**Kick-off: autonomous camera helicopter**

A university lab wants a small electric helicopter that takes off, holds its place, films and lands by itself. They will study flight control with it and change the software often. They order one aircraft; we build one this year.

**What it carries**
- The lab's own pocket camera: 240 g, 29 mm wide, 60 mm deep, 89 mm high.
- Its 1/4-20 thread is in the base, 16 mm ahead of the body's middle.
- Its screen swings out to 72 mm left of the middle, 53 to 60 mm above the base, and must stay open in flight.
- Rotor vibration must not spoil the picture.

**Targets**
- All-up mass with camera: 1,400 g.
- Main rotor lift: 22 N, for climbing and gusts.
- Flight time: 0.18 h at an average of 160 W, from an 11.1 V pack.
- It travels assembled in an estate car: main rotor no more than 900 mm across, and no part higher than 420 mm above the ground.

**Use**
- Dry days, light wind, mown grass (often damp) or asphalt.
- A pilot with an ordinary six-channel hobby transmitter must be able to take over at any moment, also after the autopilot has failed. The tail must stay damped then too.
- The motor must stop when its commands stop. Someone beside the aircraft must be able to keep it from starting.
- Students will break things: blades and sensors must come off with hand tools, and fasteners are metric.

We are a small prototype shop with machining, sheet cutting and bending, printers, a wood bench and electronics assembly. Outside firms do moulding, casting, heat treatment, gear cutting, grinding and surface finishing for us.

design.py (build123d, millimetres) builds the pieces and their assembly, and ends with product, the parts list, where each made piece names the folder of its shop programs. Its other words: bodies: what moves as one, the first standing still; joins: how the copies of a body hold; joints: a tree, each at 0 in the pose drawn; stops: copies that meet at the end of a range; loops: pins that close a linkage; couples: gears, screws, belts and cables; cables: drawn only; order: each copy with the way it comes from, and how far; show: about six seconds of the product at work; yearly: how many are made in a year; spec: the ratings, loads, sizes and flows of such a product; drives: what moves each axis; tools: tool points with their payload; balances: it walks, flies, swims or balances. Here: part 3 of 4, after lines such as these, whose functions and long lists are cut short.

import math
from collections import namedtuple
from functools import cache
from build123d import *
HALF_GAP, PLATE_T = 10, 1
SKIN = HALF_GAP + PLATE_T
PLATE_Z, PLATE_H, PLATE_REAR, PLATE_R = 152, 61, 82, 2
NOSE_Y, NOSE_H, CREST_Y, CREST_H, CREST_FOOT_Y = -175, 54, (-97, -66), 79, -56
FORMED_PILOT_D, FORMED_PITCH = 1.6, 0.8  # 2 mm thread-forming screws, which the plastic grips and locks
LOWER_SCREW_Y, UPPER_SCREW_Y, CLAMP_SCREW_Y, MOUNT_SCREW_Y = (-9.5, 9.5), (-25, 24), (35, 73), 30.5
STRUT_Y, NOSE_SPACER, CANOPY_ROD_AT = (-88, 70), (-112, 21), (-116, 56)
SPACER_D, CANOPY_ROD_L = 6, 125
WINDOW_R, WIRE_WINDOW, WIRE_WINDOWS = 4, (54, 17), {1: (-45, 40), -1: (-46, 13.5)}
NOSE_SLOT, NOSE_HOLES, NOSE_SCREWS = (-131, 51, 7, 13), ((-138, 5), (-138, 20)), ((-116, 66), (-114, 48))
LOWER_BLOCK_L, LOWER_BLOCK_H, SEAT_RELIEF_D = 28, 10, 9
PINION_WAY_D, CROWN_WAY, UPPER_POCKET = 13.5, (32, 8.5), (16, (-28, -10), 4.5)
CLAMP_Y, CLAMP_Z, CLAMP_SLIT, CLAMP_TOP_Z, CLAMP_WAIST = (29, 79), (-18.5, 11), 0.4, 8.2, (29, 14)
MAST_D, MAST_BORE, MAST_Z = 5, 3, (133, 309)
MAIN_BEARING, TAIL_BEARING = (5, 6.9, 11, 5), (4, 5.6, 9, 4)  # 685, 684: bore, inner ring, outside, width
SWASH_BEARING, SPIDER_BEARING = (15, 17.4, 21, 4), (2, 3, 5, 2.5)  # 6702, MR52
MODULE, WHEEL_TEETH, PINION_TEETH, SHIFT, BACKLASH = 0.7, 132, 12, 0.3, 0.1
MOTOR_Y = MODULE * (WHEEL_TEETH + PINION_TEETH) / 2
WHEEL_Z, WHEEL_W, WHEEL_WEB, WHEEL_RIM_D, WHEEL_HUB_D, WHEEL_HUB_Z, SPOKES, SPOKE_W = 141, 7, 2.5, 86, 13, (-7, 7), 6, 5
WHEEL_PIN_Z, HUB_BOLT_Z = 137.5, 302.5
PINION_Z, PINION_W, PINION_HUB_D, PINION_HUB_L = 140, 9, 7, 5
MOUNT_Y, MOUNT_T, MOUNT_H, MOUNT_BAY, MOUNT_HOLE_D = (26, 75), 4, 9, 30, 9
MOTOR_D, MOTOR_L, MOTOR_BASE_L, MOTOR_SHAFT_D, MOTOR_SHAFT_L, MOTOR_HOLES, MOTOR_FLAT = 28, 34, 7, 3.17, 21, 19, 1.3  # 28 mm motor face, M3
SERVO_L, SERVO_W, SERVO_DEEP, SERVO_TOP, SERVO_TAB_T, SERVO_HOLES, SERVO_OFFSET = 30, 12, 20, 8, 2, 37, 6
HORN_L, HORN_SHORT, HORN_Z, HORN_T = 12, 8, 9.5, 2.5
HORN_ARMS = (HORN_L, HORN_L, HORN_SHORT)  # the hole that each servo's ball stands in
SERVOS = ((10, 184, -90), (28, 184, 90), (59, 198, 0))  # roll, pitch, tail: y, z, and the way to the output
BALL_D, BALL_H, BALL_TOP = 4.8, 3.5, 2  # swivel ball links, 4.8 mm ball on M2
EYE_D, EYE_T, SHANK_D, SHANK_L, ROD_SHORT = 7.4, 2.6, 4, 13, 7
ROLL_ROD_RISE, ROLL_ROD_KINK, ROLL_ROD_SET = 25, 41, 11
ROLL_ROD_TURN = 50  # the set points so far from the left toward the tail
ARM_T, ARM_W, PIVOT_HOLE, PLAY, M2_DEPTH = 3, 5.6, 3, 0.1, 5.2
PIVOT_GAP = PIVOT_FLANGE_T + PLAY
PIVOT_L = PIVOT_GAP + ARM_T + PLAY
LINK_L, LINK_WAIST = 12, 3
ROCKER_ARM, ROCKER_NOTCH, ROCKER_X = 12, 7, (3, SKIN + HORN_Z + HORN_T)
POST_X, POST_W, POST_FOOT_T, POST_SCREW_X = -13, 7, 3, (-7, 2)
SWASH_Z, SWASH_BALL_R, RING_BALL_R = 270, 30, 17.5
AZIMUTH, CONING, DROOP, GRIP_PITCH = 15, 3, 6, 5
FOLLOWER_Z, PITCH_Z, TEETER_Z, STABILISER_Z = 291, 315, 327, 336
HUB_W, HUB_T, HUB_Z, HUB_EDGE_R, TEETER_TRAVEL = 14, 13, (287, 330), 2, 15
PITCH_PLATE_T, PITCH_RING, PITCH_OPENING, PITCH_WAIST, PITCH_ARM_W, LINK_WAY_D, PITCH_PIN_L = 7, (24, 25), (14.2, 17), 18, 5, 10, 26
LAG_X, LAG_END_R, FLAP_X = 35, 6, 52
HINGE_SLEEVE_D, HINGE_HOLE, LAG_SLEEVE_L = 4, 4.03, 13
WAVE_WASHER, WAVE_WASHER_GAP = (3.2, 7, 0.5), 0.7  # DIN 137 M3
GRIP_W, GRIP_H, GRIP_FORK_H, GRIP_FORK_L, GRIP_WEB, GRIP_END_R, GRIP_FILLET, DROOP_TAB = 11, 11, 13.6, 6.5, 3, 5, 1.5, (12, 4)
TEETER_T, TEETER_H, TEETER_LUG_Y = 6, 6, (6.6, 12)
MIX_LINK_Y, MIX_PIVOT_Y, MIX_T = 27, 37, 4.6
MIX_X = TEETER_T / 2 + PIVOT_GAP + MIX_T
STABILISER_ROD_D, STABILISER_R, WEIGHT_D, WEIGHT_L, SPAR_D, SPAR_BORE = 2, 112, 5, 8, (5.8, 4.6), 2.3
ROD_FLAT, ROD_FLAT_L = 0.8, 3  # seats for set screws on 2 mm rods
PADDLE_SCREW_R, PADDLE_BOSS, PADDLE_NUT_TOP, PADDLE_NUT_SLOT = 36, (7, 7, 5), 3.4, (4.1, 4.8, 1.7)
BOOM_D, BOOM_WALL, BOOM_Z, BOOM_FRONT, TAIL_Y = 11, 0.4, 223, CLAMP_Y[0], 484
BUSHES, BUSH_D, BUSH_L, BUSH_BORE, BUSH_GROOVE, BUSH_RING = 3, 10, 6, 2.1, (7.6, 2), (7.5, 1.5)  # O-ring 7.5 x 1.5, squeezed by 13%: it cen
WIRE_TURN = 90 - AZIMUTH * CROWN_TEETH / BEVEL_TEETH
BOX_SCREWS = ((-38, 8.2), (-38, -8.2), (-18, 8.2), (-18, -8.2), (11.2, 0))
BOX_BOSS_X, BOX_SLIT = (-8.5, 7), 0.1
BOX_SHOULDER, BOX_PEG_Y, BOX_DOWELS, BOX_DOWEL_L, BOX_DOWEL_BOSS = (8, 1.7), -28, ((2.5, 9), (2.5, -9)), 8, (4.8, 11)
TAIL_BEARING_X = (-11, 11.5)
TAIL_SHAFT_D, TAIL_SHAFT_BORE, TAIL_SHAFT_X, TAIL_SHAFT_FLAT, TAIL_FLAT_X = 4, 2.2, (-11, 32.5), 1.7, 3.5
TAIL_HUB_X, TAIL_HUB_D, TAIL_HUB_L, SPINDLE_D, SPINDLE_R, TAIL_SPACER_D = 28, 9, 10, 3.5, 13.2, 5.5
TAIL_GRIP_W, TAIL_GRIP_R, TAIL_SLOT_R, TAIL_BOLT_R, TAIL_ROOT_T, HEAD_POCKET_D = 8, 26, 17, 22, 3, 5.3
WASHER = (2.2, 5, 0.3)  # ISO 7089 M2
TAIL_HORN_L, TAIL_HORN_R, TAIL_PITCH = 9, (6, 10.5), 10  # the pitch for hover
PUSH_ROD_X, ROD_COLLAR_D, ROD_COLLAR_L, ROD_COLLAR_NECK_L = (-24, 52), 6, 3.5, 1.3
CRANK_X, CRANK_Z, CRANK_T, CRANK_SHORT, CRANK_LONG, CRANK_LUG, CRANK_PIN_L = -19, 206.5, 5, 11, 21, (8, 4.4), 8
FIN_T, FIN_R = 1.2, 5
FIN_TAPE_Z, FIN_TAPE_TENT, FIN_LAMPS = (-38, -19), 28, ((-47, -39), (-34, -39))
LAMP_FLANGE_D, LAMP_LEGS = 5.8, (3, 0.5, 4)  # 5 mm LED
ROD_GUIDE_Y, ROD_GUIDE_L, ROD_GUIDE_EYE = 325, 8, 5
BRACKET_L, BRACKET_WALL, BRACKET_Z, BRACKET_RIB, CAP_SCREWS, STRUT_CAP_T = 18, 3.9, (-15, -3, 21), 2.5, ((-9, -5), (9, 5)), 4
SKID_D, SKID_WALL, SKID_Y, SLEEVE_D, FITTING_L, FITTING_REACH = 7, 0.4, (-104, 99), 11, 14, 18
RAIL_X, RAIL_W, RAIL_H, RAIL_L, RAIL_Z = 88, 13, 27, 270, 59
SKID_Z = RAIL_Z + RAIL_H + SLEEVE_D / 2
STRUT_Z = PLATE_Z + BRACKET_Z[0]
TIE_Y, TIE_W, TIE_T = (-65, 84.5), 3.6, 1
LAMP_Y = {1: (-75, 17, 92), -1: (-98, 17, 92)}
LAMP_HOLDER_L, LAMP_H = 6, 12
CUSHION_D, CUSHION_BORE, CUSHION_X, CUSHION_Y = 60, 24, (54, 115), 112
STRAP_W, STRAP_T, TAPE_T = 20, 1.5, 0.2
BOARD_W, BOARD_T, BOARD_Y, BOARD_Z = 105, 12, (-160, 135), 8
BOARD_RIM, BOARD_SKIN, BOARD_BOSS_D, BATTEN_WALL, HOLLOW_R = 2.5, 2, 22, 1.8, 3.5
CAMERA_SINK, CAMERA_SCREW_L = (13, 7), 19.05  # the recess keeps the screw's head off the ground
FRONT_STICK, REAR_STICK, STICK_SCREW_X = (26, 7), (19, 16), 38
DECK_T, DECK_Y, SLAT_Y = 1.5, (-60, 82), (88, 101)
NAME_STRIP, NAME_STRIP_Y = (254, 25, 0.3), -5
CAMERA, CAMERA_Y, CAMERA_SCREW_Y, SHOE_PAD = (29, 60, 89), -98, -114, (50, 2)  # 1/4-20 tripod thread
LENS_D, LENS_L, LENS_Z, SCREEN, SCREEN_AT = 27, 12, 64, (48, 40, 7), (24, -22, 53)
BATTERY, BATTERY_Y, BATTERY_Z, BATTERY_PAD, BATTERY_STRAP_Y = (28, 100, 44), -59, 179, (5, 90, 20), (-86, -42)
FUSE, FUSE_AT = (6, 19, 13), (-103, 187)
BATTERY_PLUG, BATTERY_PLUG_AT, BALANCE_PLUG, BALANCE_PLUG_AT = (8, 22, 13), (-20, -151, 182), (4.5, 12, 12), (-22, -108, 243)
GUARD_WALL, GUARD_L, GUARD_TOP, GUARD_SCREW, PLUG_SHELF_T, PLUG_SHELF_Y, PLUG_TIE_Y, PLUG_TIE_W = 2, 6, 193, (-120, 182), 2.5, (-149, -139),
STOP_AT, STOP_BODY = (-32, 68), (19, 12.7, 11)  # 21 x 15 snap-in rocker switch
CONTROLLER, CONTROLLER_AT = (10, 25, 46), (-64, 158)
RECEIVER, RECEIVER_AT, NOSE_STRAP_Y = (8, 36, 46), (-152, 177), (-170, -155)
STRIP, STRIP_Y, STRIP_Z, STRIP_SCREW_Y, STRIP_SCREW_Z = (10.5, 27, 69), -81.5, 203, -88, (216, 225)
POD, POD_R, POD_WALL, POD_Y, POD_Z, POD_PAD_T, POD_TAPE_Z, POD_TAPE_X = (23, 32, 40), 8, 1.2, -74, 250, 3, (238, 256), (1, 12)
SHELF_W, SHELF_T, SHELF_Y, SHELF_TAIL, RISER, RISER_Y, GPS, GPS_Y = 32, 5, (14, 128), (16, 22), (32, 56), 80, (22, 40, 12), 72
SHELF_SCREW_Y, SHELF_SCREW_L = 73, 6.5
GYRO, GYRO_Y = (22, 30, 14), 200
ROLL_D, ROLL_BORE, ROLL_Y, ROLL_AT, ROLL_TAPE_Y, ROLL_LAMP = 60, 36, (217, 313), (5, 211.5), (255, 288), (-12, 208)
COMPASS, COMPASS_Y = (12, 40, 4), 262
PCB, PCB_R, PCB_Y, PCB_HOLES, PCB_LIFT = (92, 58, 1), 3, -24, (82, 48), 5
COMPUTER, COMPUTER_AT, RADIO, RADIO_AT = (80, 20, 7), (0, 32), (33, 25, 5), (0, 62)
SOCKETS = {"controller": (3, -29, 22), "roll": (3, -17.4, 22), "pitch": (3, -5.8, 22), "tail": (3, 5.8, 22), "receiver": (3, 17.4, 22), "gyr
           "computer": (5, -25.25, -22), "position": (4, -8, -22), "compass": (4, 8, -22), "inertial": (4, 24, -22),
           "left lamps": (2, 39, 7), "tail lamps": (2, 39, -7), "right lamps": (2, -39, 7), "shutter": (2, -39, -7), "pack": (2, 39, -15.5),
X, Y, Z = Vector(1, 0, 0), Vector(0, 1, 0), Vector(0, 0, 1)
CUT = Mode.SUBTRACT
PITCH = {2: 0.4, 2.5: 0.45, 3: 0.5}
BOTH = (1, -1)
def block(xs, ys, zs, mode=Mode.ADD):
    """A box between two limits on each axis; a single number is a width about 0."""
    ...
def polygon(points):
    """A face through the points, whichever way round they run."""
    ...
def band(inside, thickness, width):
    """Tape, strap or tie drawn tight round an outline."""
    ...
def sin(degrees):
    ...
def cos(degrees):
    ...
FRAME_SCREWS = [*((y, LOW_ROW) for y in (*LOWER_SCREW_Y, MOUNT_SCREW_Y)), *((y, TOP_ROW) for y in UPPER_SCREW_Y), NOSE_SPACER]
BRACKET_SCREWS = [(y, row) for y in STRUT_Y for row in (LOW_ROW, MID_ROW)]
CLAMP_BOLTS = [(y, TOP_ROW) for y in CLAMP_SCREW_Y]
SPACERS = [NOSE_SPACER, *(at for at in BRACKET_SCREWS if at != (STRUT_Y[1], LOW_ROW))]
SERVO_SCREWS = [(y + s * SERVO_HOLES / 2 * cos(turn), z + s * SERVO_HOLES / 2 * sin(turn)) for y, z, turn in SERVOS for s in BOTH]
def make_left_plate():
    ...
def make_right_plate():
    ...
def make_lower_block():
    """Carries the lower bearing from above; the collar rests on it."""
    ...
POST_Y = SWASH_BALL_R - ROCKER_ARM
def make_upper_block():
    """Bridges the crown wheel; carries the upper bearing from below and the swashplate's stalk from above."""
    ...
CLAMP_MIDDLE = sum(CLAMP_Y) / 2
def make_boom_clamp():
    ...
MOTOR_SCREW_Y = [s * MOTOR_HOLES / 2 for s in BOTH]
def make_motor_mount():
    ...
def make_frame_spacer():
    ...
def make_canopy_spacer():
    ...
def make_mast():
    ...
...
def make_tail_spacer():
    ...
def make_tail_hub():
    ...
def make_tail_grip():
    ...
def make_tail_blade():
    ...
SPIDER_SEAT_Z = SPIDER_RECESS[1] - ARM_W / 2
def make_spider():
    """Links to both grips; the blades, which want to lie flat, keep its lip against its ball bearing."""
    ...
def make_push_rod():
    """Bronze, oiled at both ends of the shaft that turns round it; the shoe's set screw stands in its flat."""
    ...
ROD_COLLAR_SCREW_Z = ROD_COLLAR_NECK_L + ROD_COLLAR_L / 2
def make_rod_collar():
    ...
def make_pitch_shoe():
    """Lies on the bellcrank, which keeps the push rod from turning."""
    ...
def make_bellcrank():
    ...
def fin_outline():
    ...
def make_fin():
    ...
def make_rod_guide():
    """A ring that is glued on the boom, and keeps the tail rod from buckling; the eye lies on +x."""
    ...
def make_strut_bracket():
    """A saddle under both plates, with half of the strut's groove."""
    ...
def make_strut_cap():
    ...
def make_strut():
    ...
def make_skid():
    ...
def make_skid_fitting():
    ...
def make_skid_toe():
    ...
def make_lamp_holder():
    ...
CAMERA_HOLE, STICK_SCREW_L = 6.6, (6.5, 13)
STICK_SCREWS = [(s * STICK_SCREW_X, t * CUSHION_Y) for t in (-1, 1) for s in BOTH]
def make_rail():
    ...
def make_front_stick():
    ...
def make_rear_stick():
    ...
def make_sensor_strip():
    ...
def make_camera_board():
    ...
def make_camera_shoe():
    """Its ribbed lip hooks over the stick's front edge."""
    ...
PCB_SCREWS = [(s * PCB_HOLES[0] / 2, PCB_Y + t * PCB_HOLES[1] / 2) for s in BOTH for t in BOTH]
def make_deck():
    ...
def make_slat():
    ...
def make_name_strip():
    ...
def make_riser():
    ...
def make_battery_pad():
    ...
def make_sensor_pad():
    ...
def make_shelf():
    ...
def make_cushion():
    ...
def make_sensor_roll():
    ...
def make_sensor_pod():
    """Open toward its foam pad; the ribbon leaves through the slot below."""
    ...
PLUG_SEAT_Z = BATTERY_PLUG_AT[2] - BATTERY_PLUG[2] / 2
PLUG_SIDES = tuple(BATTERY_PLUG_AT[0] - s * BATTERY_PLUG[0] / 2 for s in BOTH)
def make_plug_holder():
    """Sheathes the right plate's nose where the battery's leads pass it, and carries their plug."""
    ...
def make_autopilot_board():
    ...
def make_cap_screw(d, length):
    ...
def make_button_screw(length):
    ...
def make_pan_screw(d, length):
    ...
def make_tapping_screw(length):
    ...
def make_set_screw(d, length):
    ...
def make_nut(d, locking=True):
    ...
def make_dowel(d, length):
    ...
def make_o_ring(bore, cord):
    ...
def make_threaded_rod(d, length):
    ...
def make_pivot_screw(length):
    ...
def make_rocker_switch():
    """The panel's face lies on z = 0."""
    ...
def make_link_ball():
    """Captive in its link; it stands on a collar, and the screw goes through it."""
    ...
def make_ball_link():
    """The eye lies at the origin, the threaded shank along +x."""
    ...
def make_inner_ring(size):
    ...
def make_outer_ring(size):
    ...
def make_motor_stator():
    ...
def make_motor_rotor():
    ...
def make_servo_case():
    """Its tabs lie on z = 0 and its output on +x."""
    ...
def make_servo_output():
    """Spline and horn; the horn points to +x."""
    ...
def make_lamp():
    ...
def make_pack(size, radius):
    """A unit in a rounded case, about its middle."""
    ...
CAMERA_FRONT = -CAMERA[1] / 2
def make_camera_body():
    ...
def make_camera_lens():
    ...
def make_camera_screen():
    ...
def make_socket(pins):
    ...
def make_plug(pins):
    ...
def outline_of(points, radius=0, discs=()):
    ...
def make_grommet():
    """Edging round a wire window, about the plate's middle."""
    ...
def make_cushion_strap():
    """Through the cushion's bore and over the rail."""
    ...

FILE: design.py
def make_skid_tie():
    r, half, top = SKID_D / 2, RAIL_W / 2 + NAME_STRIP[2], RAIL_Z + RAIL_H
    corners = [(-RAIL_W / 2, RAIL_Z), (half, RAIL_Z), (half, top), (r * cos(25), SKID_Z + r * sin(25)), (-r * cos(25), SKID_Z + r * sin(25)), (-RAIL_W / 2, top)]
    return band(outline_of(corners, discs=[(0, SKID_Z, SKID_D)]), TIE_T, TIE_W)


BATTERY_X = -SKIN - BATTERY_PAD[0]


def make_plug_tie():
    low, high = PLUG_SEAT_Z - PLUG_SHELF_T, PLUG_SEAT_Z + BATTERY_PLUG[2]
    return band(outline_of([(PLUG_SIDES[0], low), (PLUG_SIDES[1], low), (PLUG_SIDES[1], high), (PLUG_SIDES[0], high)]), TIE_T, PLUG_TIE_W)


def make_battery_strap():
    far, top = BATTERY_X - BATTERY[0], BATTERY_Z + BATTERY[2]
    return band(outline_of([(far, BATTERY_Z), (-HALF_GAP, BATTERY_Z), (-HALF_GAP, PLATE_Z + PLATE_H), (BATTERY_X + 1, top), (far, top)]), STRAP_T, STRAP_W)


def make_nose_strap():
    """Round the left plate's nose and the receiver; it follows the plate's sloping edge."""
    slope = (CREST_H - NOSE_H) / (CREST_Y[0] - NOSE_Y)
    inner, low, high = HALF_GAP - RECEIVER[0], RECEIVER_AT[1] - RECEIVER[2] / 2, RECEIVER_AT[1] + RECEIVER[2] / 2
    with BuildPart() as part:
        for out, mode in ((1, Mode.ADD), (0, CUT)):
            for y in NOSE_STRAP_Y:
                top = PLATE_Z + NOSE_H + slope * (y - NOSE_Y)
                with BuildSketch(Plane.XZ.offset(-y)):
                    polygon([(SKIN + out, PLATE_Z - out), (SKIN + out, top + out), (HALF_GAP - out, top + out), (inner - out, high + out), (inner - out, low - out), (HALF_GAP - out, PLATE_Z - out)])
            loft(mode=mode)
    return part.part


POD_X = SKIN + STRIP[0] + POD_PAD_T


def make_pod_tape():
    with BuildSketch() as loop:
        RectangleRounded(*POD[1:], POD_R)
    return band(loop.sketch, TAPE_T, POD_TAPE_X[1] - POD_TAPE_X[0])


def make_strip_tape():
    """Round the strip and the pod."""
    front, rear, tip, half = STRIP_Y - STRIP[1] / 2, STRIP_Y + STRIP[1] / 2, POD_X + POD[0], POD[1] / 2 + TAPE_T
    with BuildSketch() as loop:
        polygon([(SKIN, front), (SKIN + STRIP[0], front), (POD_X + POD_TAPE_X[1], POD_Y - half), (tip, POD_Y - half), (tip, POD_Y + half), (SKIN + STRIP[0], POD_Y + half), (SKIN, rear)])
        fillet(loop.vertices().group_by(Axis.X)[-1], POD_R - 0.5)
    return band(loop.sketch, TAPE_T, POD_TAPE_Z[1] - POD_TAPE_Z[0])


def make_position_tape():
    """Over the satellite receiver, with its ends on the riser."""
    with BuildPart() as part:
        block(RISER[0], STRAP_W, (0, TAPE_T))
        block(GPS[0] + 2 * TAPE_T, STRAP_W, (0, GPS[2] + TAPE_T))
        block(GPS[0], STRAP_W, (0, GPS[2]), CUT)
    return part.part


def make_gyro_tape():
    r, half = BOOM_D / 2, GYRO[0] / 2
    corners = [(-half, r), (-r * cos(35), -r * sin(35)), (r * cos(35), -r * sin(35)), (half, r), (half, r + GYRO[2]), (-half, r + GYRO[2])]
    return band(outline_of(corners, discs=[(0, 0, BOOM_D)]), TAPE_T, STRAP_W / 2)


def make_roll_tape():
    return tube(ROLL_D + 2 * TAPE_T, ROLL_D, STRAP_W)


def make_fin_tape():
    """Holds the fin's lamps by their legs."""
    with BuildPart() as part:
        for out, mode in ((TAPE_T, Mode.ADD), (0, CUT)):
            with BuildSketch(Plane.XY.offset(-out)):
                add(fin_outline())
                if out:
                    offset(amount=out)
                with Locations((0, sum(FIN_TAPE_Z) / 2)):
                    Rectangle(TAIL_Y, FIN_TAPE_Z[1] - FIN_TAPE_Z[0], mode=Mode.INTERSECT)
            extrude(amount=FIN_T + 2 * out, mode=mode)
            with BuildSketch(Plane.XZ.offset(-FIN_TAPE_Z[1])):
                with Locations(((FIN_LAMPS[0][0] + FIN_LAMPS[1][0]) / 2, FIN_T)):
                    Trapezoid(FIN_TAPE_TENT + 4 * out, LAMP_FLANGE_D / 2 + LAMP_LEGS[1] / 2 + out, 40, align=(Align.CENTER, Align.MIN))
            extrude(amount=FIN_TAPE_Z[1] - FIN_TAPE_Z[0], mode=mode)
    return part.part


# ---------------------------------------------------------------- Places
def at(origin, way=Z, across=None):
    """A place whose z points along way, and whose x points along across."""
    return (Plane(origin, z_dir=way) if across is None else Plane(origin, x_dir=across, z_dir=way)).location


def point(place, *xyz):
    return (place * Pos(*xyz)).position


def heading(place, way=Z):
    return point(place, *way) - place.position


def on_plate(side, y, row, out=0):
    """On the outer face of a frame plate, pointing outward."""
    return at((side * (SKIN + out), y, PLATE_Z + row), side * X, Y)


def ball_link(ball, toward, stud):
    way = (toward - ball).normalized()
    return at(ball, stud - way * stud.dot(way), way)


HEAD = Rot(0, 0, AZIMUTH)
BLADE_SIDES = [HEAD, HEAD * Rot(0, 0, 180)]
GRIPS = [side * Pos(LAG_X, 0, PITCH_Z) * Rot(GRIP_PITCH, 0, 0) for side in BLADE_SIDES]
BLADES = [grip * Pos(FLAP_ARM, 0, 0) * Rot(0, -CONING, 0) for grip in GRIPS]
MIXERS = [side * at((MIX_X - MIX_T, MIX_PIVOT_Y, TEETER_Z), X, -Y) for side in BLADE_SIDES]
HINGED_LINKS = [HEAD * at((-RING_BALL_R, 0, FOLLOWER_Z), Y, -Z), at((0, SWASH_BALL_R, ROCKER_Z), X, Z)]
MOTOR = Pos(0, MOTOR_Y, PLATE_Z + MOUNT_T)
PINION = Pos(0, MOTOR_Y, PINION_Z) * Rot(0, 0, 180 / PINION_TEETH - AZIMUTH * WHEEL_TEETH / PINION_TEETH + 180)
SERVO_CASES = [at((SKIN, y, z), X, Y) * Rot(0, 0, turn) for y, z, turn in SERVOS]
HORNS = [at(point(case, SERVO_OFFSET, 0, 0), X, way) for case, way in zip(SERVO_CASES, (-Y, -Y, Z))]
ROCKER = Pos(0, POST_Y, ROCKER_Z)

WIRE_FLAT_WAY = Vector(-sin(WIRE_TURN), 0, -cos(WIRE_TURN))
BUSH_PLACES = [at((0, BOOM_FRONT + k * (BOOM_L - BUSH_L) / BUSHES, BOOM_Z), Y) for k in range(1, BUSHES + 1)]
GEARBOX = Pos(0, TAIL_Y, BOOM_Z)
TAIL = at((TAIL_HUB_X, TAIL_Y, BOOM_Z), X, (0, -sin(WIRE_TURN), cos(WIRE_TURN)))
SHAFT_FLAT_WAY = heading(TAIL, Y)
TAIL_SIDES = [TAIL, TAIL * Rot(0, 0, 180)]
TAIL_GRIPS = [side * Rot(180 + TAIL_PITCH, 0, 0) for side in TAIL_SIDES]  # the horns trail


def spider_lift(pitch):
    """The spider's distance from the tail hub at a blade pitch."""
    return TAIL_HORN_L * sin(pitch) + math.sqrt(LINK_L**2 - (TAIL_HORN_L * (1 - cos(pitch))) ** 2)


SPIDER = TAIL * Pos(0, 0, spider_lift(TAIL_PITCH))
SPIDER_BEARING_PLACE = SPIDER * Pos(0, 0, SPIDER_SEAT_Z)
ROD_COLLARS = [at(point(SPIDER_BEARING_PLACE, 0, 0, z), s * X, Z) for z, s in ((0, -1), (SPIDER_BEARING[3], 1))]
CRANK = Pos(CRANK_X, TAIL_Y + CRANK_Y, CRANK_Z)
SHOE = GEARBOX * Pos(CRANK_X, 0, 0)
FIN_PLACE = GEARBOX * at((BOX_BOSS_X[0] - FIN_T, 0, 0), X, Y)

# Link balls, by the seat that they stand on
STUDS = {"ring 1": BLADE_SIDES[0] * at((0, RING_D / 2, SWASH_Z), Y), "ring 2": BLADE_SIDES[1] * at((0, RING_D / 2, SWASH_Z), Y), "ring 3": HEAD * at((-RING_D / 2, 0, SWASH_Z), -X),
         "mixer 1": MIXERS[0] * Pos(MIX_PIVOT_Y - RING_BALL_R, 0, MIX_T), "mixer 2": MIXERS[1] * Pos(MIX_PIVOT_Y - RING_BALL_R, 0, MIX_T),
         "follower": HEAD * at((STUD_SEAT_X, 0, FOLLOWER_Z), X), "stabiliser": HEAD * at((STUD_SEAT_X, 0, STABILISER_Z), X),
         "swash roll": at((SWASH_LUG_R, 0, SWASH_Z), X), "swash pitch": at((0, SWASH_LUG_R, SWASH_Z), Y),
         "rocker": ROCKER * at((ROCKER_X[1], ROCKER_ARM, 0), X),
         **{f"{name} horn": horn * Pos(arm, 0, HORN_Z + HORN_T) for name, horn, arm in zip(("roll", "pitch", "tail"), HORNS, HORN_ARMS)},
         "crank": CRANK * at((CRANK_LONG, 0, 0), -Z)}
SWASH_STUDS = [name for name in STUDS if name.startswith(("ring", "swash"))]
HORN_STUDS = [name for name in STUDS if name.endswith("horn")]
PLASTIC_STUDS = [name for name in STUDS if name not in (*SWASH_STUDS, *HORN_STUDS)]
BALLS = {name: point(stud, 0, 0, BALL_H) for name, stud in STUDS.items()}
# Straight rods, by the balls at their ends
RODS = {"mixing rod 1": ("ring 1", "mixer 1"), "mixing rod 2": ("ring 2", "mixer 2"), "stabiliser link": ("follower", "stabiliser"),
        "pitch rod": ("pitch horn", "rocker"), "tail rod": ("tail horn", "crank")}
ROD_LENGTHS = {name: round((BALLS[a] - BALLS[b]).length - 2 * ROD_SHORT) for name, (a, b) in RODS.items()}
ROD_PLACES = {name: at((BALLS[a] + BALLS[b]) / 2, BALLS[b] - BALLS[a]) * Pos(0, 0, -ROD_LENGTHS[name] / 2) for name, (a, b) in RODS.items()}

ROLL_KINK = BALLS["roll horn"] + Vector(ROLL_ROD_SET * cos(ROLL_ROD_TURN), ROLL_ROD_SET * sin(ROLL_ROD_TURN), ROLL_ROD_KINK)
ROLL_ROD = [BALLS["roll horn"] + Z * ROD_SHORT, BALLS["roll horn"] + Z * ROLL_ROD_RISE, ROLL_KINK, BALLS["swash roll"] + (ROLL_KINK - BALLS["swash roll"]).normalized() * ROD_SHORT]
TOWARD = {**{a: BALLS[b] for pair in RODS.values() for a, b in (pair, pair[::-1])}, "roll horn": ROLL_ROD[1], "swash roll": ROLL_KINK, 
          "ring 3": HINGED_LINKS[0].position, "swash pitch": HINGED_LINKS[1].position}
LINK_ENDS = {name: ball_link(BALLS[name], toward, heading(STUDS[name])) for name, toward in TOWARD.items()}
WHITE_ENDS = HORN_STUDS
BLACK_ENDS = [name for name in LINK_ENDS if name not in WHITE_ENDS]
GUIDE_REACH = BALLS["tail horn"] + (BALLS["crank"] - BALLS["tail horn"]) * ((ROD_GUIDE_Y - BALLS["tail horn"].Y) / (BALLS["crank"].Y - BALLS["tail horn"].Y)) - Vector(0, ROD_GUIDE_Y, BOOM_Z)

# Pivot bushes, by the seat that they stand on
PIVOTS = {"rocker 1": ROCKER * at((POST_CHEEKS[0], 0, 0), -X), "rocker 2": ROCKER * at((POST_CHEEKS[1], 0, 0), X),
          "pitch link": ROCKER * at((LINK_SEAT, ROCKER_ARM, 0), -X), "follower link": HEAD * at((-RING_BALL_R, LINK_SEAT, FOLLOWER_Z), -Y)}
for n, side in enumerate(BLADE_SIDES, 1):
    PIVOTS[f"follower {n}"] = side * at((0, HUB_T / 2, FOLLOWER_Z), Y)
    PIVOTS[f"mixer {n}"] = side * at((TEETER_T / 2, MIX_PIVOT_Y, TEETER_Z), X)
    PIVOTS[f"link top {n}"] = side * at((MIX_X, MIX_LINK_Y, TEETER_Z), X)
    PIVOTS[f"link foot {n}"] = side * at((MIX_X, MIX_LINK_Y, PITCH_Z), X)
    PIVOTS[f"horn {n}"] = TAIL_GRIPS[n - 1] * at((TAIL_HORN_R[1], -TAIL_HORN_L, 0), X)
    PIVOTS[f"spider {n}"] = TAIL_SIDES[n - 1] * at((TAIL_HORN_R[1], TAIL_HORN_L, spider_lift(TAIL_PITCH)), X)
POST_PIVOTS, HUB_PIVOTS = ["rocker 1", "rocker 2"], ["follower 1", "follower 2"]
LINK_PIVOTS = [name for name in PIVOTS if name not in (*POST_PIVOTS, *HUB_PIVOTS)]
FLAT_LINK_PIVOTS = (("link foot 1", "link top 1"), ("link foot 2", "link top 2"), ("horn 1", "spider 1"), ("horn 2", "spider 2"))
FLAT_LINKS = [at(point(PIVOTS[a], 0, 0, PIVOT_GAP), heading(PIVOTS[a]), PIVOTS[b].position - PIVOTS[a].position) for a, b in FLAT_LINK_PIVOTS]

MAIN_BEARINGS = [Pos(0, 0, PLATE_Z + LOWER_BLOCK_H - MAIN_BEARING[3]), Pos(0, 0, BOOM_Z + CROWN_WAY[1])]
TAIL_BEARINGS = [GEARBOX * at((x, 0, 0), X) for x in TAIL_BEARING_X]
COLLAR_PLACE = HEAD * Pos(0, 0, PLATE_Z + LOWER_BLOCK_H)
SKID_LAMPS = [(s, y) for s in BOTH for y in LAMP_Y[s]]
CUSHIONS = [(s, t * CUSHION_Y) for t in (-1, 1) for s in BOTH]
CAMERA_PLACE = Pos(0, CAMERA_Y, BOARD_Z + BOARD_T + FRONT_STICK[1] + SHOE_PAD[1])
POD_PLACE = at((POD_X, POD_Y, POD_Z), X, Y)
PCB_Z = RAIL_Z + PCB_LIFT
SOCKET_PLACES = {name: Pos(x, PCB_Y + y - 0.5, PCB_Z + PCB[2]) for name, (pins, x, y) in SOCKETS.items()}
INERTIAL = (22, 28, 15)


def sockets_with(pins):
    return [name for name in SOCKETS if SOCKETS[name][0] == pins]


if __name__ == "__main__":
    boom_clamp, frame_spacer, swash_socket, grip, main_blade = make_boom_clamp(), make_frame_spacer(), make_swash_socket(), make_grip(), make_main_blade()
    mixing_arm, flat_link, stabiliser_blade, weight, wire_bush = make_mixing_arm(), make_flat_link(), make_stabiliser_blade(), make_stabiliser_weight(), make_wire_bush()
    hinged_link, lag_sleeve, flap_sleeve = make_hinged_link(), make_lag_sleeve(), make_flap_sleeve()
    tail_grip, tail_blade, rod_collar, bracket, strut_cap, strut = make_tail_grip(), make_tail_blade(), make_rod_collar(), make_strut_bracket(), make_strut_cap(), make_strut()
    skid, fitting, toe, holder, rail, cushion = make_skid(), make_skid_fitting(), make_skid_toe(), make_lamp_holder(), make_rail(), make_cushion()
    ball, link_end, pivot, servo_case, servo_output, lamp = make_link_ball(), make_ball_link(), make_pivot_bush(), make_servo_case(), make_servo_output(), make_lamp()
    cushion_strap, skid_tie, battery_strap, roll_tape, mixing_rod = make_cushion_strap(), make_skid_tie(), make_battery_strap(), make_roll_tape(), make_link_rod(ROD_LENGTHS["mixing rod 1"])
    assembly = Compound(children=[
        at((HALF_GAP, 0, PLATE_Z), X, Y) * make_left_plate(),  # Left plate-1
        at((-SKIN, 0, PLATE_Z), X, Y) * make_right_plate(),  # Right plate-1
        *[on_plate(s, *WIRE_WINDOWS[s], -PLATE_T / 2) * make_grommet() for s in BOTH],  # Grommet
        Pos(0, 0, PLATE_Z) * make_lower_block(),  # Lower block-1
        Pos(0, 0, BOOM_Z) * make_upper_block(),  # Upper block-1
        Pos(0, MOTOR_Y, PLATE_Z) * make_motor_mount(),  # Motor mount-1
        *[Pos(0, CLAMP_MIDDLE, BOOM_Z) * Rot(0, 0, turn) * boom_clamp for turn in (0, 180)],  # Boom clamp
        *[on_plate(1, y, row, -SKIN - HALF_GAP) * frame_spacer for y, row in SPACERS],  # Frame spacer
        on_plate(1, *CANOPY_ROD_AT, -SKIN - HALF_GAP) * make_canopy_spacer(),  # Canopy spacer-1
        on_plate(1, *CANOPY_ROD_AT, CANOPY_ROD_L / 2 - SKIN) * make_threaded_rod(3, CANOPY_ROD_L),  # Canopy rod-1
        *[on_plate(s, *CANOPY_ROD_AT) * make_nut(3, False) for s in BOTH],  # Canopy nut
        *[on_plate(1, y, row) * make_pan_screw(2, 4) for y, row in NOSE_SCREWS],  # Nose screw
        *[at((HALF_GAP, y, PLATE_Z + row), -X, Y) * make_nut(2) for y, row in NOSE_SCREWS],  # Nose nut
        *[on_plate(s, y, row) * make_button_screw(8) for s in BOTH for y, row in FRAME_SCREWS],  # Frame screw
        *[on_plate(s, y, row, BRACKET_WALL) * make_button_screw(10) for s in BOTH for y, row in BRACKET_SCREWS],  # Bracket screw
        *[on_plate(1, y, row) * make_cap_screw(3, 25) for y, row in CLAMP_BOLTS],  # Clamp bolt
        *[on_plate(-1, y, row) * make_nut(3, False) for y, row in CLAMP_BOLTS],  # Clamp nut
        *[at((HALF_GAP, y, BOOM_Z + CLAMP_TOP_Z), X) * make_cap_screw(2, 25) for y in CLAMP_SCREW_Y],  # Pinch bolt
        *[at((-HALF_GAP, y, BOOM_Z + CLAMP_TOP_Z), -X, Y) * make_nut(2) for y in CLAMP_SCREW_Y],  # Pinch nut

        HEAD * Pos(0, 0, MAST_Z[0]) * make_mast(),  # Mast-1
        *[place * make_inner_ring(MAIN_BEARING) for place in MAIN_BEARINGS],  # Mast bearing inner
        *[place * make_outer_ring(MAIN_BEARING) for place in MAIN_BEARINGS],  # Mast bearing outer
        COLLAR_PLACE * make_mast_collar(),  # Mast collar-1
        COLLAR_PLACE * at((MAST_D / 2 + 3, 0, COLLAR_SCREW_Z), X) * make_set_screw(3, 3),  # Collar screw-1
        HEAD * Pos(0, 0, WHEEL_Z) * make_main_wheel(),  # Main wheel-1
        HEAD * at((0, 0, BOOM_Z), -Z, X) * make_crown_wheel(),  # Crown wheel-1
        *[HEAD * at((-6, 0, z), X) * make_dowel(2, 12) for z in (WHEEL_PIN_Z, BOOM_Z)],  # Wheel pin
        MOTOR * make_motor_stator(),  # Motor stator-1
        PINION * Pos(0, 0, PLATE_Z + MOUNT_T - PINION_Z) * make_motor_rotor(),  # Motor rotor-1
        *[at((0, MOTOR_Y + y, PLATE_Z), -Z) * make_button_screw(8) for y in MOTOR_SCREW_Y],  # Motor screw
        PINION * make_motor_pinion(),  # Motor pinion-1
        PINION * at((MOTOR_FLAT + 2, 0, -PINION_HUB_L / 2), X) * make_set_screw(2, 2),  # Pinion screw-1

        *[place * servo_case for place in SERVO_CASES],  # Servo case
        *[place * servo_output for place in HORNS],  # Servo output
        *[at((SKIN + SERVO_TAB_T, y, z), X) * make_pan_screw(2, 6) for y, z in SERVO_SCREWS],  # Servo screw
        *[at((HALF_GAP, y, z), -X, Y if turn else Z) * make_nut(2) for (y, z), turn in zip(SERVO_SCREWS, (turn for *_, turn in SERVOS for _ in BOTH))],  # Servo nut
        Pos(0, 0, SWASH_Z) * make_swash_stalk(),  # Swash stalk-1
        *[at((0, 0, SWASH_Z), s * Z) * swash_socket for s in BOTH],  # Swash socket
        Pos(0, 0, SWASH_Z) * make_swash_body(),  # Swash body-1
        Pos(0, 0, SWASH_Z - SWASH_BEARING[3] / 2) * make_inner_ring(SWASH_BEARING),  # Swash bearing inner-1
        Pos(0, 0, SWASH_Z - SWASH_BEARING[3] / 2) * make_outer_ring(SWASH_BEARING),  # Swash bearing outer-1
        HEAD * Pos(0, 0, SWASH_Z) * make_swash_ring(),  # Swash ring-1
        at((0, POST_Y, POST_Z), -Y, X) * make_rocker_post(),  # Rocker post-1
        *[Pos(x, POST_Y, POST_Z + POST_FOOT_T) * make_cap_screw(2, 12) for x in POST_SCREW_X],  # Post screw
        ROCKER * make_rocker(),  # Rocker-1
        Pos(ROLL_ROD[0]) * make_roll_rod(),  # Roll rod-1
        ROD_PLACES["pitch rod"] * make_link_rod(ROD_LENGTHS["pitch rod"]),  # Pitch rod-1
        ROD_PLACES["tail rod"] * make_link_rod(ROD_LENGTHS["tail rod"]),  # Tail rod-1
        ROD_PLACES["stabiliser link"] * make_link_rod(ROD_LENGTHS["stabiliser link"]),  # Stabiliser link-1
        *[ROD_PLACES[f"mixing rod {n}"] * mixing_rod for n in (1, 2)],  # Mixing rod
        *[place * ball for place in STUDS.values()],  # Link ball
        *[STUDS[name] * Pos(0, 0, BALL_H + BALL_TOP) * make_cap_screw(2, 10) for name in PLASTIC_STUDS],  # Link screw
        *[STUDS[name] * Pos(0, 0, BALL_H + BALL_TOP) * make_cap_screw(2, 10) for name in HORN_STUDS],  # Horn screw
        *[STUDS[name] * Pos(0, 0, BALL_H + BALL_TOP) * make_cap_screw(2, 8) for name in SWASH_STUDS],  # Swash screw
        *[horn * at((arm, 0, HORN_Z), -Z, Y) * make_nut(2, False) for horn, arm in zip(HORNS, HORN_ARMS)],  # Horn nut
        *[LINK_ENDS[name] * link_end for name in BLACK_ENDS],  # Ball link
        *[LINK_ENDS[name] * link_end for name in WHITE_ENDS],  # Servo link
        *[place * pivot for place in PIVOTS.values()],  # Pivot bush
        *[PIVOTS[name] * Pos(0, 0, PIVOT_L) * make_pivot_screw(8) for name in LINK_PIVOTS],  # Pivot screw
        *[PIVOTS[name] * Pos(0, 0, PIVOT_L) * make_pivot_screw(7) for name in HUB_PIVOTS],  # Follower screw
        *[PIVOTS[name] * Pos(0, 0, PIVOT_L) * make_cap_screw(2, 8) for name in POST_PIVOTS],  # Rocker screw
        *[place * flat_link for place in FLAT_LINKS],  # Flat link

        HEAD * Pos(0, 0, PITCH_Z) * make_hub(),  # Hub-1
        HEAD * at((0, -HUB_T / 2, HUB_BOLT_Z), -Y) * make_cap_screw(2, 16),  # Hub bolt-1
        HEAD * at((0, HUB_T / 2, HUB_BOLT_Z), Y) * make_nut(2),  # Hub nut-1
        HEAD * Pos(0, 0, PITCH_Z) * make_pitch_plate(),  # Pitch plate-1
        HEAD * at((-PITCH_PIN_L / 2, 0, PITCH_Z), X) * make_dowel(3, PITCH_PIN_L),  # Pitch pin-1
        *[place * grip for place in GRIPS],  # Grip
        *[side * Pos(LAG_X, 0, PITCH_Z + GRIP_FORK_H / 2) * make_cap_screw(3, 20) for side in BLADE_SIDES],  # Lag bolt
        *[side * Pos(LAG_X, 0, PITCH_Z - LAG_SLEEVE_L / 2) * lag_sleeve for side in BLADE_SIDES],  # Lag sleeve
        *[side * at((LAG_X, 0, PITCH_Z - GRIP_FORK_H / 2), -Z) * tube(WAVE_WASHER[1], WAVE_WASHER[0], WAVE_WASHER[2]) for side in BLADE_SIDES],  # Lag washer
        *[side * at((LAG_X, 0, PITCH_Z - GRIP_FORK_H / 2 - WAVE_WASHER_GAP), -Z) * make_nut(3) for side in BLADE_SIDES],  # Lag nut
        *[place * main_blade for place in BLADES],  # Main blade
        *[place * at((0, -ROOT_W / 2, 0), Y) * flap_sleeve for place in BLADES],  # Flap sleeve
        *[place * at((0, ROOT_W / 2, 0), Y) * make_cap_screw(3, 30) for place in BLADES],  # Flap bolt
        *[place * at((0, -ROOT_W / 2, 0), -Y) * make_nut(3) for place in BLADES],  # Flap nut
        HEAD * Pos(0, 0, TEETER_Z) * make_teeter(),  # Teeter-1
        HEAD * at((-HUB_W / 2, 0, TEETER_Z), X) * make_dowel(2, HUB_W),  # Teeter pin-1
        *[place * mixing_arm for place in MIXERS],  # Mixing arm
        HEAD * Pos(0, 0, FOLLOWER_Z) * make_follower_arm(),  # Follower arm-1
        *[place * hinged_link for place in HINGED_LINKS],  # Hinged link
        *[place * at((HINGED_LINK_L - 4, 0, 0), -X) * make_threaded_rod(2, 10) for place in HINGED_LINKS],  # Link stud
        HEAD * at((0, 0, STABILISER_Z), Y, Z) * make_stabiliser_rod(),  # Stabiliser rod-1
        HEAD * Pos(0, 0, STABILISER_Z) * make_stabiliser_hub(),  # Stabiliser hub-1
        Pos(0, 0, STABILISER_Z + ROD_FLAT + 4) * make_set_screw(2, 4),  # Stabiliser screw-1
        *[side * Pos(0, 0, STABILISER_Z) * Rot(0, 0, 90) * stabiliser_blade for side in BLADE_SIDES],  # Stabiliser blade
        *[side * Pos(0, PADDLE_SCREW_R, STABILISER_Z + ROD_FLAT + 4) * make_set_screw(2, 4) for side in BLADE_SIDES],  # Paddle screw
        *[side * at((0, PADDLE_SCREW_R, STABILISER_Z + PADDLE_NUT_TOP), -Z, X) * make_nut(2, False) for side in BLADE_SIDES],  # Paddle nut
        *[side * at((0, STABILISER_R, STABILISER_Z), Y) * weight for side in BLADE_SIDES],  # Stabiliser weight

        at((0, BOOM_FRONT, BOOM_Z), Y, X) * make_boom(),  # Boom-1
        at((0, PINION_BUSH_Y, BOOM_Z), Y) * make_pinion_bush(),  # Pinion bush-1
        *[place * wire_bush for place in BUSH_PLACES],  # Wire bush
        *[place * Pos(0, 0, BUSH_L / 2) * make_o_ring(*BUSH_RING) for place in BUSH_PLACES],  # Bush ring
        at((0, 0, BOOM_Z), WIRE_FLAT_WAY, Y) * make_drive_wire(),  # Drive wire-1
        at((0, 0, BOOM_Z), -Y, WIRE_FLAT_WAY) * make_tail_pinion(),  # Tail pinion-1
        GEARBOX * at((0, 0, 0), Y, WIRE_FLAT_WAY) * make_wire_bevel(),  # Wire bevel-1
        GEARBOX * at((0, 0, 0), -X, SHAFT_FLAT_WAY) * make_shaft_bevel(),  # Shaft bevel-1
        GEARBOX * make_left_gearbox(),  # Left gearbox-1
        GEARBOX * make_right_gearbox(),  # Right gearbox-1
        *[GEARBOX * at((-BOX_DOWEL_L / 2, y, z), X) * make_dowel(2, BOX_DOWEL_L) for y, z in BOX_DOWELS],  # Gearbox dowel
        *[GEARBOX * at((BOX_BOSS_X[0] - FIN_T, y, z), -X) * make_tapping_screw(16) for y, z in BOX_SCREWS[:2]],  # Fin screw
        *[GEARBOX * at((BOX_BOSS_X[0], y, z), -X) * make_tapping_screw(13) for y, z in BOX_SCREWS[2:]],  # Gearbox screw
        *[place * make_inner_ring(TAIL_BEARING) for place in TAIL_BEARINGS],  # Tail bearing inner
        *[place * make_outer_ring(TAIL_BEARING) for place in TAIL_BEARINGS],  # Tail bearing outer
        GEARBOX * at((0, 0, 0), SHAFT_FLAT_WAY, X) * make_tail_shaft(),  # Tail shaft-1
        GEARBOX * at((TAIL_SPACER_X, 0, 0), X) * make_tail_spacer(),  # Tail spacer-1
        TAIL * at((0, 0, 0), X, Z) * make_tail_hub(),  # Tail hub-1
        TAIL * at((0, TAIL_SHAFT_FLAT + 3, 0), Y) * make_set_screw(2.5, 3),  # Tail hub screw-1
        *[side * at((SPINDLE_R, 0, 0), X) * tube(WASHER[1], WASHER[0], WASHER[2]) for side in TAIL_SIDES],  # Spindle washer
        *[side * at((SPINDLE_R + WASHER[2], 0, 0), X) * make_pan_screw(2, 5) for side in TAIL_SIDES],  # Spindle screw
        *[place * tail_grip for place in TAIL_GRIPS],  # Tail grip
        *[place * tail_blade for place in TAIL_GRIPS],  # Tail blade
        *[place * Pos(TAIL_BOLT_R, 0, TAIL_GRIP_W / 2) * make_cap_screw(2, 12) for place in TAIL_GRIPS],  # Tail blade bolt
        *[place * at((TAIL_BOLT_R, 0, -TAIL_GRIP_W / 2), -Z) * make_nut(2) for place in TAIL_GRIPS],  # Tail blade nut
        SPIDER * make_spider(),  # Spider-1
        SPIDER_BEARING_PLACE * make_inner_ring(SPIDER_BEARING),  # Spider bearing inner-1
        SPIDER_BEARING_PLACE * make_outer_ring(SPIDER_BEARING),  # Spider bearing outer-1
        GEARBOX * at((PUSH_ROD_X[0], 0, 0), X, Z) * make_push_rod(),  # Push rod-1
        *[place * rod_collar for place in ROD_COLLARS],  # Rod collar
        *[place * at((ROD_COLLAR_D / 2, 0, ROD_COLLAR_SCREW_Z), X) * make_set_screw(2, 2) for place in ROD_COLLARS],  # Rod collar screw
        SHOE * make_pitch_shoe(),  # Pitch shoe-1
        SHOE * Pos(0, 0, ROD_FLAT + 4) * make_set_screw(2, 4),  # Shoe screw-1
        CRANK * make_bellcrank(),  # Bellcrank-1
        CRANK * Pos(0, CRANK_SHORT, 0) * make_dowel(2, CRANK_PIN_L),  # Crank pin-1
        CRANK * at((0, 0, -PLAY), -Z) * make_cap_screw(2, 12),  # Crank bolt-1
        CRANK * Pos(0, 0, CRANK_T + PLAY + CRANK_LUG[1]) * make_nut(2),  # Crank nut-1
        FIN_PLACE * make_fin(),  # Fin-1
        FIN_PLACE * make_fin_tape(),  # Fin tape-1
        *[FIN_PLACE * at((y, z, FIN_T + LAMP_FLANGE_D / 2), -Y, X) * lamp for y, z in FIN_LAMPS],  # Fin lamp
        at((0, ROD_GUIDE_Y, BOOM_Z), Y, GUIDE_REACH) * make_rod_guide(),  # Rod guide-1

        *[Pos(0, y, PLATE_Z) * bracket for y in STRUT_Y],  # Strut bracket
        *[Pos(0, y, STRUT_Z) * strut_cap for y in STRUT_Y],  # Strut cap
        *[at((x, y + dy, STRUT_Z - STRUT_CAP_T), -Z) * make_tapping_screw(9.5) for y in STRUT_Y for x, dy in CAP_SCREWS],  # Cap screw
        *[Pos(0, y, STRUT_Z) * strut for y in STRUT_Y],  # Strut
        *[at((s * RAIL_X, SKID_Y[0], SKID_Z), Y) * skid for s in BOTH],  # Skid
        *[at((s * RAIL_X, y, SKID_Z), -s * Y, s * X) * fitting for s in BOTH for y in STRUT_Y],  # Skid fitting
        *[Pos(s * RAIL_X, SKID_Y[0], SKID_Z) * toe for s in BOTH],  # Skid toe
        *[at((s * RAIL_X, y, SKID_Z), -Y, X) * holder for s, y in SKID_LAMPS],  # Lamp holder
        *[Pos(s * RAIL_X, y, SKID_Z + LAMP_H) * lamp for s, y in SKID_LAMPS[1:]],  # Skid lamp
        Pos(RAIL_X, LAMP_Y[1][0], SKID_Z + LAMP_H) * lamp,  # Port lamp-1
        *[at((s * RAIL_X, y, 0), -Y, X) * skid_tie for s in BOTH for y in TIE_Y],  # Skid tie
        *[Pos(s * RAIL_X, 0, RAIL_Z) * Rot(0, 0, 90) * rail for s in BOTH],  # Rail
        at((RAIL_X + RAIL_W / 2, NAME_STRIP_Y, RAIL_Z + RAIL_H / 2), X, Y) * make_name_strip(),  # Name strip-1
        Pos(0, 0, RAIL_Z - DECK_T) * make_deck(),  # Deck-1
        Pos(0, sum(SLAT_Y) / 2, RAIL_Z - DECK_T) * make_slat(),  # Slat-1
        *[at((s * CUSHION_X[0], y, CUSHION_D / 2), s * X) * cushion for s, y in CUSHIONS],  # Cushion
        *[at((0, y, 0), -s * Y, s * X) * cushion_strap for s, y in CUSHIONS],  # Cushion strap
        Pos(0, 0, BOARD_Z) * make_camera_board(),  # Camera board-1
        Pos(0, -CUSHION_Y, BOARD_Z + BOARD_T) * make_front_stick(),  # Front stick-1
        Pos(0, CUSHION_Y, BOARD_Z + BOARD_T) * make_rear_stick(),  # Rear stick-1
        *[at((x, y, BOARD_Z + BOARD_T - BOARD_SKIN), -Z) * make_tapping_screw(STICK_SCREW_L[0]) for x, y in STICK_SCREWS[:2]],  # Front stick screw
        *[at((x, y, BOARD_Z + BOARD_T - BOARD_SKIN), -Z) * make_tapping_screw(STICK_SCREW_L[1]) for x, y in STICK_SCREWS[2:]],  # Rear stick screw
        Pos(0, -CUSHION_Y, BOARD_Z + BOARD_T + FRONT_STICK[1]) * make_camera_shoe(),  # Camera shoe-1
        CAMERA_PLACE * make_camera_body(),  # Camera body-1

        CAMERA_PLACE * at((0, CAMERA_FRONT, LENS_Z), -Y) * make_camera_lens(),  # Camera lens-1
        CAMERA_PLACE * make_camera_screen(),  # Camera screen-1
        at((0, CAMERA_SCREW_Y, BOARD_Z + CAMERA_SINK[1]), -Z) * make_pan_screw(6.35, CAMERA_SCREW_L),  # Camera screw-1

        Pos(BATTERY_X - BATTERY[0] / 2, BATTERY_Y, BATTERY_Z + BATTERY[2] / 2) * make_pack(BATTERY, 2),  # Battery-1
        at((BATTERY_X, BATTERY_Y, BATTERY_Z + 2 + BATTERY_PAD[2] / 2), X, Y) * make_battery_pad(),  # Battery pad-1
        *[at((0, y, 0), -Y, X) * battery_strap for y in BATTERY_STRAP_Y],  # Battery strap
        Pos(BATTERY_PLUG_AT) * make_pack(BATTERY_PLUG, 1),  # Battery plug-1
        make_plug_holder(),  # Plug holder-1
        at((-SKIN - GUARD_WALL, *GUARD_SCREW), -X) * make_cap_screw(2, 8),  # Holder bolt-1
        at((GUARD_WALL - HALF_GAP, *GUARD_SCREW), X, Z) * make_nut(2),  # Holder nut-1
        at((0, PLUG_TIE_Y, 0), -Y, X) * make_plug_tie(),  # Plug tie-1
        Pos(HALF_GAP - FUSE[0] / 2, *FUSE_AT) * make_pack(FUSE, 1),  # Fuse-1
        Pos(BALANCE_PLUG_AT) * Rot(0, 0, -45) * make_pack(BALANCE_PLUG, 0.5),  # Balance plug-1
        Pos(SKIN + CONTROLLER[0] / 2, *CONTROLLER_AT) * make_pack(CONTROLLER, 3),  # Speed controller-1
        Pos(HALF_GAP - RECEIVER[0] / 2, *RECEIVER_AT) * make_pack(RECEIVER, 1),  # Receiver-1
        make_nose_strap(),  # Nose strap-1
        at((SKIN, STRIP_Y, STRIP_Z + STRIP[2] / 2), X, Z) * make_sensor_strip(),  # Sensor strip-1
        *[at((SKIN + STRIP[0], STRIP_SCREW_Y, z), X) * make_pan_screw(3, 16) for z in STRIP_SCREW_Z],  # Strip screw
        *[at((HALF_GAP, STRIP_SCREW_Y, z), -X) * make_nut(3) for z in STRIP_SCREW_Z],  # Strip nut
        POD_PLACE * Pos(0, 0, -POD_PAD_T) * make_sensor_pad(),  # Sensor pad-1
        POD_PLACE * make_sensor_pod(),  # Sensor pod-1
        POD_PLACE * Pos(0, 0, INERTIAL[2] / 2) * make_pack(INERTIAL, 1),  # Inertial unit-1
        POD_PLACE * Pos(0, 0, sum(POD_TAPE_X) / 2) * make_pod_tape(),  # Pod tape-1
        Pos(0, 0, sum(POD_TAPE_Z) / 2) * make_strip_tape(),  # Strip tape-1
        Pos(0, 0, SHELF_Z) * make_shelf(),  # Shelf-1
        at((SHELF_W / 2, SHELF_SCREW_Y, SHELF_Z + SHELF_T / 2), X) * make_tapping_screw(SHELF_SCREW_L),  # Shelf screw-1
        Pos(0, RISER_Y, POST_Z) * make_riser(),  # Riser-1
        Pos(0, GPS_Y, POST_Z + SHELF_T + GPS[2] / 2) * make_pack(GPS, 0.5),  # Satellite receiver-1
        Pos(0, GPS_Y - 4, POST_Z + SHELF_T) * make_position_tape(),  # Position tape-1
        Pos(0, GYRO_Y, BOOM_Z + BOOM_D / 2 + GYRO[2] / 2) * make_pack(GYRO, 1.5),  # Tail gyro-1
        at((0, GYRO_Y + 6, BOOM_Z), -Y, X) * make_gyro_tape(),  # Gyro tape-1
        Pos(0, COMPASS_Y, BOOM_Z + BOOM_D / 2 + COMPASS[2] / 2) * make_pack(COMPASS, 0.5),  # Compass-1
        at((ROLL_AT[0], ROLL_Y[0], ROLL_AT[1]), Y) * make_sensor_roll(),  # Sensor roll-1
        *[at((ROLL_AT[0], y, ROLL_AT[1]), Y) * roll_tape for y in ROLL_TAPE_Y],  # Roll tape
        at((ROLL_LAMP[0], ROLL_Y[0], ROLL_LAMP[1]), -Y) * lamp,  # Roll lamp-1
        Pos(0, PCB_Y, PCB_Z) * make_autopilot_board(),  # Autopilot board-1
        *[Pos(x, y, RAIL_Z) * tube(SPACER_D, 3.2, PCB_LIFT) for x, y in PCB_SCREWS],  # Board spacer
        *[Pos(x, y, PCB_Z + PCB[2]) * make_pan_screw(3, 10) for x, y in PCB_SCREWS],  # Board screw
        *[at((x, y, RAIL_Z - DECK_T), -Z) * make_nut(3, False) for x, y in PCB_SCREWS],  # Board nut
        *[SOCKET_PLACES[name] * make_socket(2) for name in sockets_with(2)],  # Two-way socket
        *[SOCKET_PLACES[name] * make_plug(2) for name in sockets_with(2)],  # Two-way plug
        *[SOCKET_PLACES[name] * make_socket(3) for name in sockets_with(3)],  # Three-way socket
        *[SOCKET_PLACES[name] * make_plug(3) for name in sockets_with(3)],  # Three-way plug
        *[SOCKET_PLACES[name] * make_socket(4) for name in sockets_with(4)],  # Four-way socket
        *[SOCKET_PLACES[name] * make_plug(4) for name in sockets_with(4)],  # Four-way plug
        *[SOCKET_PLACES[name] * make_socket(5) for name in sockets_with(5)],  # Five-way socket
        *[SOCKET_PLACES[name] * make_plug(5) for name in sockets_with(5)],  # Five-way plug
        Pos(*COMPUTER_AT, RAIL_Z + COMPUTER[2] / 2) * make_pack(COMPUTER, 0.5),  # Flight computer-1
        Pos(*RADIO_AT, RAIL_Z + RADIO[2] / 2) * make_pack(RADIO, 0.5),  # Data radio-1
        Pos(*STOP_AT, RAIL_Z) * make_rocker_switch(),  # Stop switch-1
    ])


# ---------------------------------------------------------------- The product
def copies(piece, *numbers):
    return [f"{piece}-{n}" for n in numbers]


def every(piece, count):
    return copies(piece, *range(1, count + 1))


def one(*pieces):
    return [f"{piece}-1" for piece in pieces]


def balls(*names):
    return copies("Link ball", *(list(STUDS).index(name) + 1 for name in names))


def screws(names, kinds):
    return [f"{piece}-{among.index(name) + 1}" for name in names for piece, among in kinds.items() if name in among]


def ball_screws(*names):
    return screws(names, {"Swash screw": SWASH_STUDS, "Horn screw": HORN_STUDS, "Link screw": PLASTIC_STUDS})


def studs(*names):
    return [*balls(*names), *ball_screws(*names)]


def pivot_bushes(*names):
    return screws(names, {"Pivot bush": list(PIVOTS)})


def pivot_screws(*names):
    return screws(names, {"Rocker screw": POST_PIVOTS, "Follower screw": HUB_PIVOTS, "Pivot screw": LINK_PIVOTS})


def pivots(*names):
    return [*pivot_bushes(*names), *pivot_screws(*names)]


def ends(*names):
    return [f"Servo link-{WHITE_ENDS.index(name) + 1}" if name in WHITE_ENDS else f"Ball link-{BLACK_ENDS.index(name) + 1}" for name in names]


def xyz(vector):
    return [round(v, 4) for v in vector]


def thread(male, d, start, end, pitch=None):
    return {"male": male, "d": d, "pitch": pitch or PITCH[d], "from": list(start), "to": list(end)}


def made(material, finish, **words):
    return {"material": material, "finish": finish, **words}


def bought(name, material, finish, grams, **words):
    return {"bought": name, "material": material, "finish": finish, "grams": grams, **words}


def forming_screw(head, length, grams):
    return bought(f"thread-forming screw for plastics 2 x {length}, {head} with hexagon socket", "steel", "steel", grams, threads=[thread(True, 2, (0, 0, 0), (0, 0, -length), -FORMED_PITCH)])


ACETAL, PURPLE = "acetal (POM)", "#5c1a66 anodised aluminium"
BLACK, WHITE, GREY, RED = "black plastic", "white plastic", "#d8d8d4 plastic", "#d8241e plastic"
SERVO_NAME, MOTOR_NAME = "micro servo 30 x 12 x 30, 4.8 to 6 V, 0.26 N m, with horn", "brushless outrunner motor 28 x 34, 1900 rpm/V, 11.1 V 300 W"
LINK_NAME = "swivel ball link M2, nylon, with captive 4.8 mm ball"
CAMERA_NAME = "pocket camera 89 x 60 x 29 with its own cell"
SWASH_BEARING_NAME, SPIDER_BEARING_NAME = "thin-section ball bearing 6702, 15 x 21 x 4", "miniature ball bearing MR52, 2 x 5 x 2.5"
MADE = {
    "Left plate": made("aluminium 6061-T6", PURPLE), "Right plate": made("aluminium 6061-T6", PURPLE), "Boom": made("aluminium 6061-T6", PURPLE),
    "Motor mount": made("aluminium 6061-T6", "aluminium"), "Frame spacer": made("aluminium 6061-T6", "aluminium"), "Canopy spacer": made("aluminium 6061-T6", "aluminium"),
    "Mast collar": made("aluminium 7075-T6", "aluminium"), "Skid": made("aluminium 6061-T6", "#1c1c1e anodised aluminium"),
    "Tail shaft": made("alloy steel 42CrMo4", "steel"), "Tail hub": made("aluminium 7075-T6", "aluminium"), "Swash stalk": made("aluminium 7075-T6", "aluminium"),
    "Mast": made("alloy steel 42CrMo4", "steel"), "Drive wire": made("spring steel", "steel"), "Strut": made("spring steel", "steel"), "Push rod": made("phosphor bronze", "bronze"),
    "Stabiliser rod": made("stainless spring steel 301", "stainless steel", threads=[thread(True, 2, (0, 0, s * STABILISER_ROD_L / 2), (0, 0, s * (STABILISER_R - 1))) for s in BOTH]),
    "Stabiliser weight": made("brass C360", "brass", threads=[thread(False, 2, (0, 0, 0), (0, 0, WEIGHT_L))]),
    **{name: made("stainless steel 304", "stainless steel") for name in ("Roll rod", "Pitch rod", "Tail rod", "Stabiliser link", "Mixing rod")},
    **{name: made("brass C360", "brass") for name in ("Motor pinion", "Rod collar", "Tail spacer", "Pivot bush", "Lag sleeve", "Flap sleeve")},
    **{name: made("PA6", BLACK) for name in ("Lower block", "Upper block", "Grip")},
    **{name: made(ACETAL, BLACK) for name in ("Main wheel", "Rocker", "Hub", "Pitch plate", "Teeter", "Mixing arm", "Flat link",
                                              "Follower arm", "Hinged link", "Stabiliser hub", "Spider", "Pitch shoe", "Bellcrank")},
    **{name: made("aluminium 6061-T6", "#1c1c1e anodised aluminium") for name in ("Swash body", "Swash ring", "Rocker post")},
    **{name: made("phenolic laminate", "#6a4426 plastic") for name in ("Swash socket", "Pinion bush", "Wire bush")},
    "Tail grip": made(ACETAL, GREY), "Tail blade": made("ABS", GREY), "Main blade": made("PC", "#e6cf12 plastic"),
    "Rod guide": made("PETG", BLACK), "Stabiliser blade": made("resin", BLACK),
    **{name: made("ABS", BLACK) for name in ("Boom clamp", "Left gearbox", "Right gearbox", "Strut bracket", "Skid fitting", "Skid toe", "Plug holder")},
    **{name: made("ABS", WHITE) for name in ("Strut cap", "Camera shoe", "Sensor pod")},
    "Lamp holder": made("ABS", RED), "Fin": made("ABS", "#58d23c plastic"), "Name strip": made("ABS", WHITE),
    **{name: made("cedar", "pine") for name in ("Rail", "Front stick", "Rear stick", "Camera board")},
    "Sensor strip": made("cedar", "#f0ebdc paint"), **{name: made("plywood", "plywood") for name in ("Deck", "Slat", "Shelf", "Riser")},
    "Cushion": made("foam", "#2c2c2e foam"), "Sensor roll": made("foam", "#5a5c60 foam"), "Battery pad": made("foam", "black foam"), "Sensor pad": made("foam", "white foam"),
    "Autopilot board": made("FR4", RED),
}
